We want to start making our own 1.5 mL snap-cap tubes, the small conical ones that biology labs use to mix, heat, store and spin samples. Labs get through them by the bag and throw each one away after use, so it has to be cheap. Plan on 50 million a year. People work one-handed in gloves: the lid must open and shut with under 40 N of thumb force, get clear of the pipette and never go missing. They need to see the sample, read 0.1, 0.5, 1.0 and 1.5 mL, and write on a patch of at least 15 x 7 mm. Some will push a syringe needle through the shut lid.

It has to fit what labs own. Rotor and heat-block holes are 11.0 mm across with a 0.3 mm broken edge, straight for 18.5 mm, then an 18 degree included cone, 40 mm deep in all. The rotor lid leaves 4 mm above the hole edge. Rack holes are 11.6 mm, spaced 13.5 mm one way and 17 mm the other, and people fill every hole. A 1 mL pipette tip is up to 8 mm wide where it passes the mouth. The rotors hold tubes at 45 degrees and reach 16,400 x g; assume a full 1.5 mL at 1.2 g/mL. Keep the empty tube under 1.2 g.

It must stay shut and tight from ice to 95 C, survive 20 minutes open in a 121 C autoclave, take wipes of ethanol or bleach, and put nothing into the sample. We're an ordinary plastics house: injection, blow moulding, extrusion and thermoforming, a clean room and a toolroom, with outside suppliers for rubber, metal parts, labels and printing.

**Design reasoning**

**What the spin, the heat and the thumb ask for**

1. **Spin.** The full tube weighs 1.0 + 1.5 x 1.2 = 2.8 g. At 16,400 x g that is 0.0028 x 16,400 x 9.81 = 450 N. At 45 degrees, 320 N acts along the tube and the hole's wall takes the sideways part.
2. **Heat.** In a tube shut on ice and heated to 95 C, vapour and warmed air push with about 0.12 MPa over the 9.2 mm seal bore: 66 mm² x 0.12 = 8 N on the lid.
3. **Hand.** The thumb has 40 N, so the catch must hold against 8 N in softened plastic yet let go cold.

**One piece or several**

4. A screw cap with a rubber ring seals well, but it needs two hands, two mouldings and a ring for each tube. A loose push-in cap adds 50 million pieces a year to sort and fit, and it gets lost. I mould tube and lid in one shot, joined by a living hinge.
5. The material is natural medical-grade polypropylene (PP). It is translucent, stands the autoclave and the wipes, and bends repeatedly in a thin web. Nothing else touches the sample.

**A body squeezed between the hole and 1.5 mL**

6. The barrel is 10.8 mm across under the collar, 0.1 mm a side clear of the rotor hole. It narrows at 0.5 degrees of draft to about 10.5 mm, 19 mm above the tip. A cone of 9.2 degrees a side then runs to a ball end of about 2.5 mm radius, where a pellet gathers.
7. The wall is 0.8 mm. The hole fixes the outside, so a thicker wall costs volume: at 1.0 mm the space under the plug drops from 1.61 to about 1.45 mL, too little. A wall half as thick has no margin in the spin. With the field along the tube, the liquid presses with about 4.1 MPa some 13 mm above the tip, where the inner radius is 3.5 mm. That gives about 18 MPa of hoop stress. At 0.4 mm, with the same 1.5 mL standing lower in the wider bore, it would reach about 32 MPa, above PP's yield of about 30.
8. The collar is 12.9 mm across and 1.4 mm thick. It cannot drop through an 11.6 mm hole and leaves 0.6 mm between tubes at the 13.5 mm pitch. A 0.4 mm fillet under it carries the barrel's load into it and, with the tube centred, clears the hole's broken edge. The flat ring that bears on the rotor, from 11.6 to 12.6 mm, is 19 mm²: 320 / 19 = 17 MPa. The thinnest barrel section, across the writing patch, is 24 mm²: 13 MPa.

**A lid that snaps in and stays in when hot**

9. A plain plug held by friction is simplest. I estimate its radial press at 40 N, so friction of 0.25 holds 10 N cold. At 95 C, with perhaps a fifth of the stiffness left, it holds 2 N against 8. The plug therefore gets a bead that snaps behind a ridge.
10. The mouth opens to 10.4 mm and leads in to 9.2 mm over 1 mm. A ramp of about 3 degrees narrows it to 9.0 mm at the ridge. Behind a 30 degree flank the bore returns to 9.2 mm.
11. The bead is 9.32 mm across. It passes the ridge 0.16 mm a side tight, a strain of 3.6% shared between lip and mouth, then seats with 0.06 mm a side of press. The flank draws the lid onto the rim, which stops it. The pull to open grows with the tangent of the flank angle plus the friction angle, 14 degrees at 0.25. A 25 degree flank would hold only 8 to 9 N at 95 C. At 30 degrees it holds 0.97 / 0.81 = 1.2 times that, about 10 N. Any steeper, and the thumb would need over 40 N where friction is high.
12. The plug reaches 3.3 mm in. Its wall thins from 0.6 mm at the root to 0.4 mm at the lip, so that the bead end gives under a thumb.

**Fold, tab and needle spot**

13. The web is 0.4 mm thick and 5 mm wide, folded in a loop of 1 mm outer radius. Its skin stretches 0.2 / 0.8 = 25%, which PP takes when the melt has flowed across the fold line. The strap's full 0.9 mm in the same loop would ask for over 80%. The web's 2 mm² section is also the lid's only feed in the mould.
14. Equal arms either side of the web bring the plug over the mouth. The fold plane lies midway between the lid's top and the collar's underside, so with the strap flat these two faces share one level.
15. The thumb tab stands 3 mm past the collar, with a lip 0.5 mm below the rim plane to catch the thumb. It pulls 19.1 mm from the fold and the plug sits 10.8 mm from it, a leverage of 1.8.
16. The lid is 1.2 mm thick at the rim and 0.9 mm inside the plug. A spot 2.6 mm across is thinned to 0.6 mm for the needle.

**Reading and writing**

17. The frosted patch covers 94 degrees of the barrel, 16.7 mm tall and about 8.6 mm round the curve. It runs out on the cone, so its raised steel does not catch the tube on the way out.
18. Four marks sit opposite, 0.05 mm proud. They are read at the sharp lower edge; the ramp above lets them slip out of the cavity.

**Making 50 million**

- Injection moulding, strap flat and plug up. At 64 cavities and 10 s a shot, one tool makes 23,040 an hour, so a year's need takes about 2,200 hours.
- Gate at the tube's tip, on the axis. Melt rises evenly round the core pin, away from the seal, and crosses the web into the lid.
- The ridge (2.2%) and bead (3.9%) are undercuts, stripped while warm. The pin inside the plug draws back first, so the lip can bend inward. The 30 degree flanks strip about a fifth harder than 25 degree ones would, so the mould trial must show ridge and bead unscored.
- Bore, cone and plug are polished; the patch texture and marks are cut in the cavity. No release agent is used.
- Bought in: resin and bags only.

**From press to bag**

1. Mould, cool and eject with the lid open.
2. Inspect the seal band and bead.
3. Fold the lid over and press it home.
4. Sample for force, leaks and spin.
5. Count, bag and mark the batch.

**Check against the brief**

- Volume: met, 1.61 mL under the plug's lip.
- Rotor and block fit: met. The shut tube stands 2.7 mm above the hole edge and hangs 37.6 mm below it.
- Full racks: met only with the tubes turned. Tab to hinge is 20.3 mm, so tubes in line on the 17 mm pitch collide. Turned towards the diagonal, where holes are 21.7 mm apart, they clear, with about 0.6 mm between a tab's side and the next collar. This stays open: ask the buyer whether labs will turn every tube. If not, tab to hinge must come under 17 mm.
- Pipette: met, 9.0 mm clear at the ridge. The lid swings to 180 degrees, but nothing latches it there. It springs back to about 100 degrees, still clear of the mouth.
- Lid never lost: met, it is moulded on.
- Thumb force under 40 N: to be tested, one-handed and in gloves. I estimate 33 N to open and 29 N to shut, but nearly 40 N to open and up to 38 N to shut if friction is high.
- 16,400 x g: to be tested. The stresses above are below yield at 45 degrees. If the collar had to carry the whole 450 N, I expect a local set in its fillet.
- Shut at 95 C: to be tested, and the weakest point. I estimate about 10 N of hold against 8 N. A full boil leaves no margin and needs a lid clip; the bag says so. A lid that bursts open at 95 C throws scalding sample at hand and face, so the tube is not released until the catch is shown to hold at 95 C and still open under 40 N.
- Ice, leaks and the 121 C autoclave: to be tested. PP suits the wipes. That the chosen grade puts nothing into the sample isn't shown yet, and needs an extraction test.
- Mass: met, about 1,090 mm³ x 0.9 mg/mm³ = 1.0 g.
- Sample in view, patch and marks: met, with a translucent wall, 16.7 x 8.6 mm to write on and all four volumes.
- Needle: to be tested for force. The spot does not reseal.
- Cost: not costed. It is one material, one shot and no added parts, but resin, press hours and tool must be priced before the tool is ordered.

design.py (build123d, millimetres) builds the pieces and their assembly, and ends with product, the parts list, where each made piece names the folder of its shop programs. Its other words: bodies: what moves as one, the first standing still; joints: a tree, each at 0 in the pose drawn; holds_by: the pair that keeps a setting, or hand, or load; flexible: thin and springy; stops: copies that meet at the end of a range; order: each copy with the way it comes from, and how far; show: about six seconds of the product at work; stands: false if it is held, hung or bolted down; tube: a soft hose that may be pinched shut; flexes: a piece that bends as the hinge; bends: pressed aside as the other moves; yearly: how many are made in a year; spec: the ratings, loads, sizes and flows of such a product; turn: leaves its place by turning.

FILE: design.py
from math import cos, hypot, pi, radians, sin, tan

from build123d import *


# The product is one PP moulding, shot open in one tool and folded shut. "Tube" and "Cap" are the
# two sides of its living hinge, named apart at the middle of the web so that the cap can swing.

# Body: standard "tube 1.5", 39 from rim to tip, for rotor and rack holes of 11.0 to 11.6
height = 40.2
collar_r, collar_t = 12.9 / 2, 1.4
barrel_r, shoulder_z = 10.8 / 2, 19
cone_angle, draft_angle = 9.2, 0.5
wall = 0.8
edge_r = 0.15
neck_fillet = 0.4  # carries the spin load into the collar

# Seal and catch: a gentle ramp squeezes the plug's bead through a ridge in the bore. The bead springs
# out behind it, seals there, and draws the cap onto the rim by the ridge's steep flank
bore_r = 9.2 / 2
lead_in, lead_depth = 0.6, 1
ridge, squeeze = 0.1, 0.06  # a side: the ridge's height, and the seated bead's press
flank_angle = 30  # of ridge and bead: holds the hot cap, yet opens under a thumb
plug_depth = 3.3
nose_r = 0.2  # the bead's round, at the lip's free end, where it gives most
undercut = 0.18  # of the bead: 3.9% of its diameter, stripped from the mould
plug_root_t, lip_t = 0.6, 0.4  # the wall thins to a lip that a thumb can press home

# Cap
cap_t = 1.2
plate_t = 0.9  # inside the plug
spot_r, spot_t = 1.3, 0.6  # piercing spot
root_r = 0.35  # at the plug's root

# Thumb tab
tab_r, tab_w, tab_flare, tab_blend_r = 9.5, 6, 15, 8
tab_rise, tab_land, tab_drop = 0.1, 0.5, 0.5
tab_ramp, tab_heel_r, tab_front_r = 0.7, 8.3, 3

# Living hinge
strap_w, strap_t = 5, 0.9
web_t = 0.4
hinge_x, loop_r = -10.8, 1

# Writing patch and graduations
patch_top, patch_angle = 35.7, 94
patch_depth = 0.05
marks_ml = (0.1, 0.5, 1.0, 1.5)
mark_w, mark_h, mark_angle = 0.4, 0.05, 70  # engraved in the cavity, so they stand on the wall

rim_z = height - cap_t
neck_z = rim_z - collar_t
slope, flank, taper = radians(cone_angle), radians(flank_angle), tan(radians(draft_angle))
shoulder_r = barrel_r - taper * (neck_z - shoulder_z)
tip_r = (shoulder_r * cos(slope) - shoulder_z * sin(slope)) / (1 - sin(slope))
bead_r = bore_r + squeeze
hollow_r = bead_r - lip_t
seat_depth = plug_depth - nose_r * (1 + tan(flank / 2))  # where the flanks begin, below the rim
loop_x = hinge_x + loop_r
fold_z, strap_half = (height + neck_z) / 2, (height - neck_z) / 2
# With the strap flat, as moulded
arm_end_x = -collar_r - hypot(loop_x + collar_r, strap_half - loop_r)
web_middle_x = arm_end_x - pi / 2 * (loop_r - web_t / 2)


def outside_r(z):
    """Radius of the cone or barrel at height z."""
    return shoulder_r + (z - shoulder_z) * (tan(slope) if z < shoulder_z else taper)


def level(ml, step=0.01):
    """Height to which so many millilitres fill the tube."""
    z, volume = tip_r, 2 / 3 * pi * (tip_r - wall) ** 3
    while volume < 1000 * ml:
        volume += pi * (outside_r(z) - wall) ** 2 * step
        z += step
    return round(z, 1)


def half_strap(folded):
    """Arm and half web below the fold's plane, z = 0: folded, or flat as moulded."""
    top, bottom, root_x = strap_t - strap_half, -strap_half, wall - collar_r
    with BuildPart() as strap:
        with BuildSketch(Plane.XZ):
            with BuildLine():
                root = Polyline((-collar_r, top), (root_x, top), (root_x, bottom), (-collar_r, bottom))
                if folded:
                    outer = CenterArc((loop_x, 0), loop_r, 180, 90)
                    inner = CenterArc((loop_x, 0), loop_r - web_t, 180, 90)
                else:
                    outer = Line((web_middle_x, bottom), (arm_end_x, bottom))
                    inner = Line((web_middle_x, bottom + web_t), (arm_end_x, bottom + web_t))
                Line(root @ 0, inner @ 1)
                Line(root @ 1, outer @ 1)
                Line(inner @ 0, outer @ 0)
            make_face()
        extrude(amount=strap_w / 2, both=True)
    return strap.part


def band(rows, angle, facing):
    """A shallow strip on the outer wall, of corners (z, height over the wall), centred on the direction facing."""
    with BuildPart() as strip:
        with BuildSketch(Plane.XZ.rotated((0, 0, facing - angle / 2))):
            Polygon(*[(outside_r(z) + over, z) for z, over in rows], align=None)
        revolve(axis=Axis.Z, revolution_arc=angle)
    return strip.part


def make_tube(folded=True):
    seat_z = rim_z - seat_depth
    with BuildPart() as tube:
        with BuildSketch(Plane.XZ) as section:
            with BuildLine():
                tip = CenterArc((0, tip_r), tip_r, -90, 90 - cone_angle)
                floor = CenterArc((0, tip_r), tip_r - wall, -90, 90 - cone_angle)
                Polyline(
                    tip @ 1, (shoulder_r, shoulder_z), (barrel_r, neck_z),  # cone and barrel
                    (collar_r, neck_z), (collar_r - taper * collar_t, rim_z),  # collar
                    (bore_r + lead_in, rim_z), (bore_r, rim_z - lead_depth),  # lead-in
                    (bore_r - ridge, seat_z + ridge / tan(flank)), (bore_r, seat_z),  # ramp, ridge and flank
                    (shoulder_r - wall, shoulder_z), floor @ 1)
                Line(tip @ 0, floor @ 0)
            make_face()
            fillet(section.vertices().sort_by(Axis.X)[-2:], edge_r)
            fillet(section.vertices().sort_by_distance((barrel_r, neck_z, 0))[0], neck_fillet)
        revolve(axis=Axis.Z)
        with Locations((0, 0, fold_z)):
            add(half_strap(folded))
        # Frosted writing patch; it runs out on the cone
        patch = [(shoulder_z - 2 * patch_depth / tan(slope), patch_depth), (shoulder_z, wall), (patch_top, wall),
                 (patch_top, -patch_depth), (shoulder_z, -patch_depth)]
        add(band(patch, patch_angle, -90), mode=Mode.SUBTRACT)
        # Graduations opposite the patch: read at the lower edge; the ramp above it slips out of the cavity
        for z in map(level, marks_ml):
            add(band([(z, -mark_h), (z, mark_h), (z + 2 * mark_w, -mark_h)], mark_angle, 90))
    return tube.part


def make_cap(folded=True):
    """The origin is the centre of the face that lands on the collar."""
    heel_r, tab_top = collar_r + edge_r, cap_t + tab_rise
    waist_r, waist_depth = bead_r - undercut, seat_depth - undercut / tan(flank)
    plug_r, ceiling = waist_r + taper * waist_depth, cap_t - plate_t
    with BuildPart() as cap:
        with BuildSketch(Plane.XZ) as section:
            with BuildLine():
                front = RadiusArc((tab_r, tab_top - tab_land), (tab_heel_r, -tab_drop), tab_front_r)
                bead = CenterArc((bead_r - nose_r, nose_r - plug_depth), nose_r, -90, 90 + flank_angle)
                Polyline(
                    front @ 0, (tab_r, tab_top), (heel_r, cap_t), (0, cap_t),  # tab and plate
                    (0, cap_t - spot_t), (spot_r, cap_t - spot_t), (spot_r + 3 * (plate_t - spot_t), ceiling),  # piercing spot
                    (plug_r - plug_root_t, ceiling), (waist_r - lip_t, -waist_depth),  # hollow plug
                    (hollow_r, -seat_depth), (hollow_r, -plug_depth), bead @ 0)  # flaring lip of even wall
                Polyline(
                    bead @ 1, (waist_r, -waist_depth), (plug_r, 0),  # the bead's flank, and the shank
                    (heel_r, 0), (heel_r + tab_ramp, -tab_drop), front @ 1)  # seat on the collar, thumb lip
            make_face()
            fillet(section.vertices().group_by(Axis.Y)[-1], edge_r)
            fillet(section.vertices().sort_by_distance((hollow_r, -plug_depth, 0))[0], edge_r)
            fillet(section.vertices().sort_by_distance((plug_r, 0, 0))[:2], root_r)
        revolve(axis=Axis.Z)
        # Outline: a disc that blends into the tapering thumb tab
        with BuildSketch(Plane.XY.offset(tab_top)) as outline:
            Circle(collar_r)
            base = tab_w + 2 * tab_r * tan(radians(tab_flare))
            Trapezoid(base, tab_r + edge_r, 90 - tab_flare, rotation=-90, align=(Align.CENTER, Align.MIN))
            fillet(outline.vertices().filter_by_position(Axis.X, 0, collar_r), tab_blend_r)
        extrude(amount=-2 * plug_depth, taper=draft_angle, mode=Mode.INTERSECT)
        with Locations((0, 0, fold_z - rim_z)):
            add(half_strap(folded).mirror(Plane.XY))
    return cap.part


if __name__ == "__main__":
    assembly = Compound(children=[
        Location() * make_tube(),  # Tube-1
        Location((0, 0, rim_z)) * make_cap(),  # Cap-1
    ])

fold = {"at": [hinge_x, 0, fold_z], "axis": [0, -1, 0]}
seal = ["Cap-1", "Tube-1"]
by_collar = {"mate": "tube 1.5 hole", "grip": "Tube-1", "at": [0, -collar_r, neck_z + collar_t / 2], "by": ["weight"], "source": "worked"}

product = {
    "name": "1.5 mL snap-cap microcentrifuge tube",
    "yearly": 50_000_000,
    # One moulding of natural, translucent PP, joined through the web; only the patch is frosted
    "pieces": {
        "Tube": {"folder": "tube", "material": "PP medical", "finish": "clear frosted plastic"},
        # Only the web and the plug's lip flex; the plate is stiff
        "Cap": {"folder": "cap", "material": "PP medical", "finish": "clear frosted plastic", "flexible": True},
    },
    "bodies": {"tube": ["Tube-1"], "cap": ["Cap-1"]},
    # The web rolls, so its axis floats and the plug centres itself. Here it keeps its curl and turns about the
    # loop's outer skin. The cap is moulded at 180; nothing stops it there, and it can be forced further
    "joints": [{"name": "lid", "type": "hinge", "on": "tube", "moves": "cap", **fold, "range": [0, 180], "flexes": "Cap-1", "holds_by": seal}],
    "stops": [{"joint": "lid", "at": 0, "between": seal}],
    "bends": [seal],
    # Nothing is added: the cap leaves the mould on its strap and is folded shut
    "order": [{"put": ["Tube-1"]}, {"put": ["Cap-1"], "turn": {**fold, "angle": 180}, "from": [-1, 0, 0], "travel": 1}],
    "show": [{"move": {"lid": 12}, "seconds": 0.8}, {"move": {"lid": 170}, "seconds": 2},
             {"move": {"lid": 12}, "seconds": 2.2}, {"move": {"lid": 0}, "seconds": 1}],
    "stands": False,
    "spec": {
        "size": [tab_r - hinge_x, 2 * collar_r, height + tab_rise], "grams": 1,
        "mates": [["Tube-1", "tube 1.5"]],
        "wetted": ["Tube-1", "Cap-1"], "meets": ["water", "ethanol", "bleach", "autoclave"],  # autoclaved open
        "range_c": [0, 121], "rcf": 16400,
        # Full at 1.2 g/ml and the rated spin. The rotor takes this by collar and wall; the cap carries none of it
        "loads": [{"on": "Tube-1", "newtons": 450, "way": [0, 0, -1], "at": [0, 0, wall]}],
        "acts": [
            {"act": "lift", "mate": "bench", "grip": "Tube-1", "at": [0, -barrel_r, neck_z - 5],
             "by": ["weight"], "curve": [[0, 0.01], [50, 0.01]], "source": "worked"},
            # Beyond 12 degrees only the web resists; once folded, it rests near 100
            {"act": "snap cap open", "joint": "lid", "from": 0, "to": 150, "grip": "Cap-1", "hold": "Tube-1",
             "at": [tab_heel_r, 0, rim_z - tab_drop], "by": [seal], "source": "worked",
             "curve": [[0, 12], [0.6, 33], [2.5, 10], [8, 4], [12, -0.3], [100, 0], [150, 0.3]]},
            {"act": "snap cap close", "joint": "lid", "from": 150, "to": 0, "grip": "Cap-1", "hold": "Tube-1",
             "at": [0, 0, height], "by": [seal], "source": "worked",
             "curve": [[150, -0.5], [100, 0], [12, 0.6], [8, 15], [2.5, 29], [1.2, 12], [0.5, -12], [0, 10]]},
            {"act": "tube into hole", **by_collar, "curve": [[0, -0.01], [neck_z, -0.01]]},
            {"act": "tube from hole", **by_collar, "curve": [[0, 0.01], [neck_z, 0.01]]},
        ],
    },
}
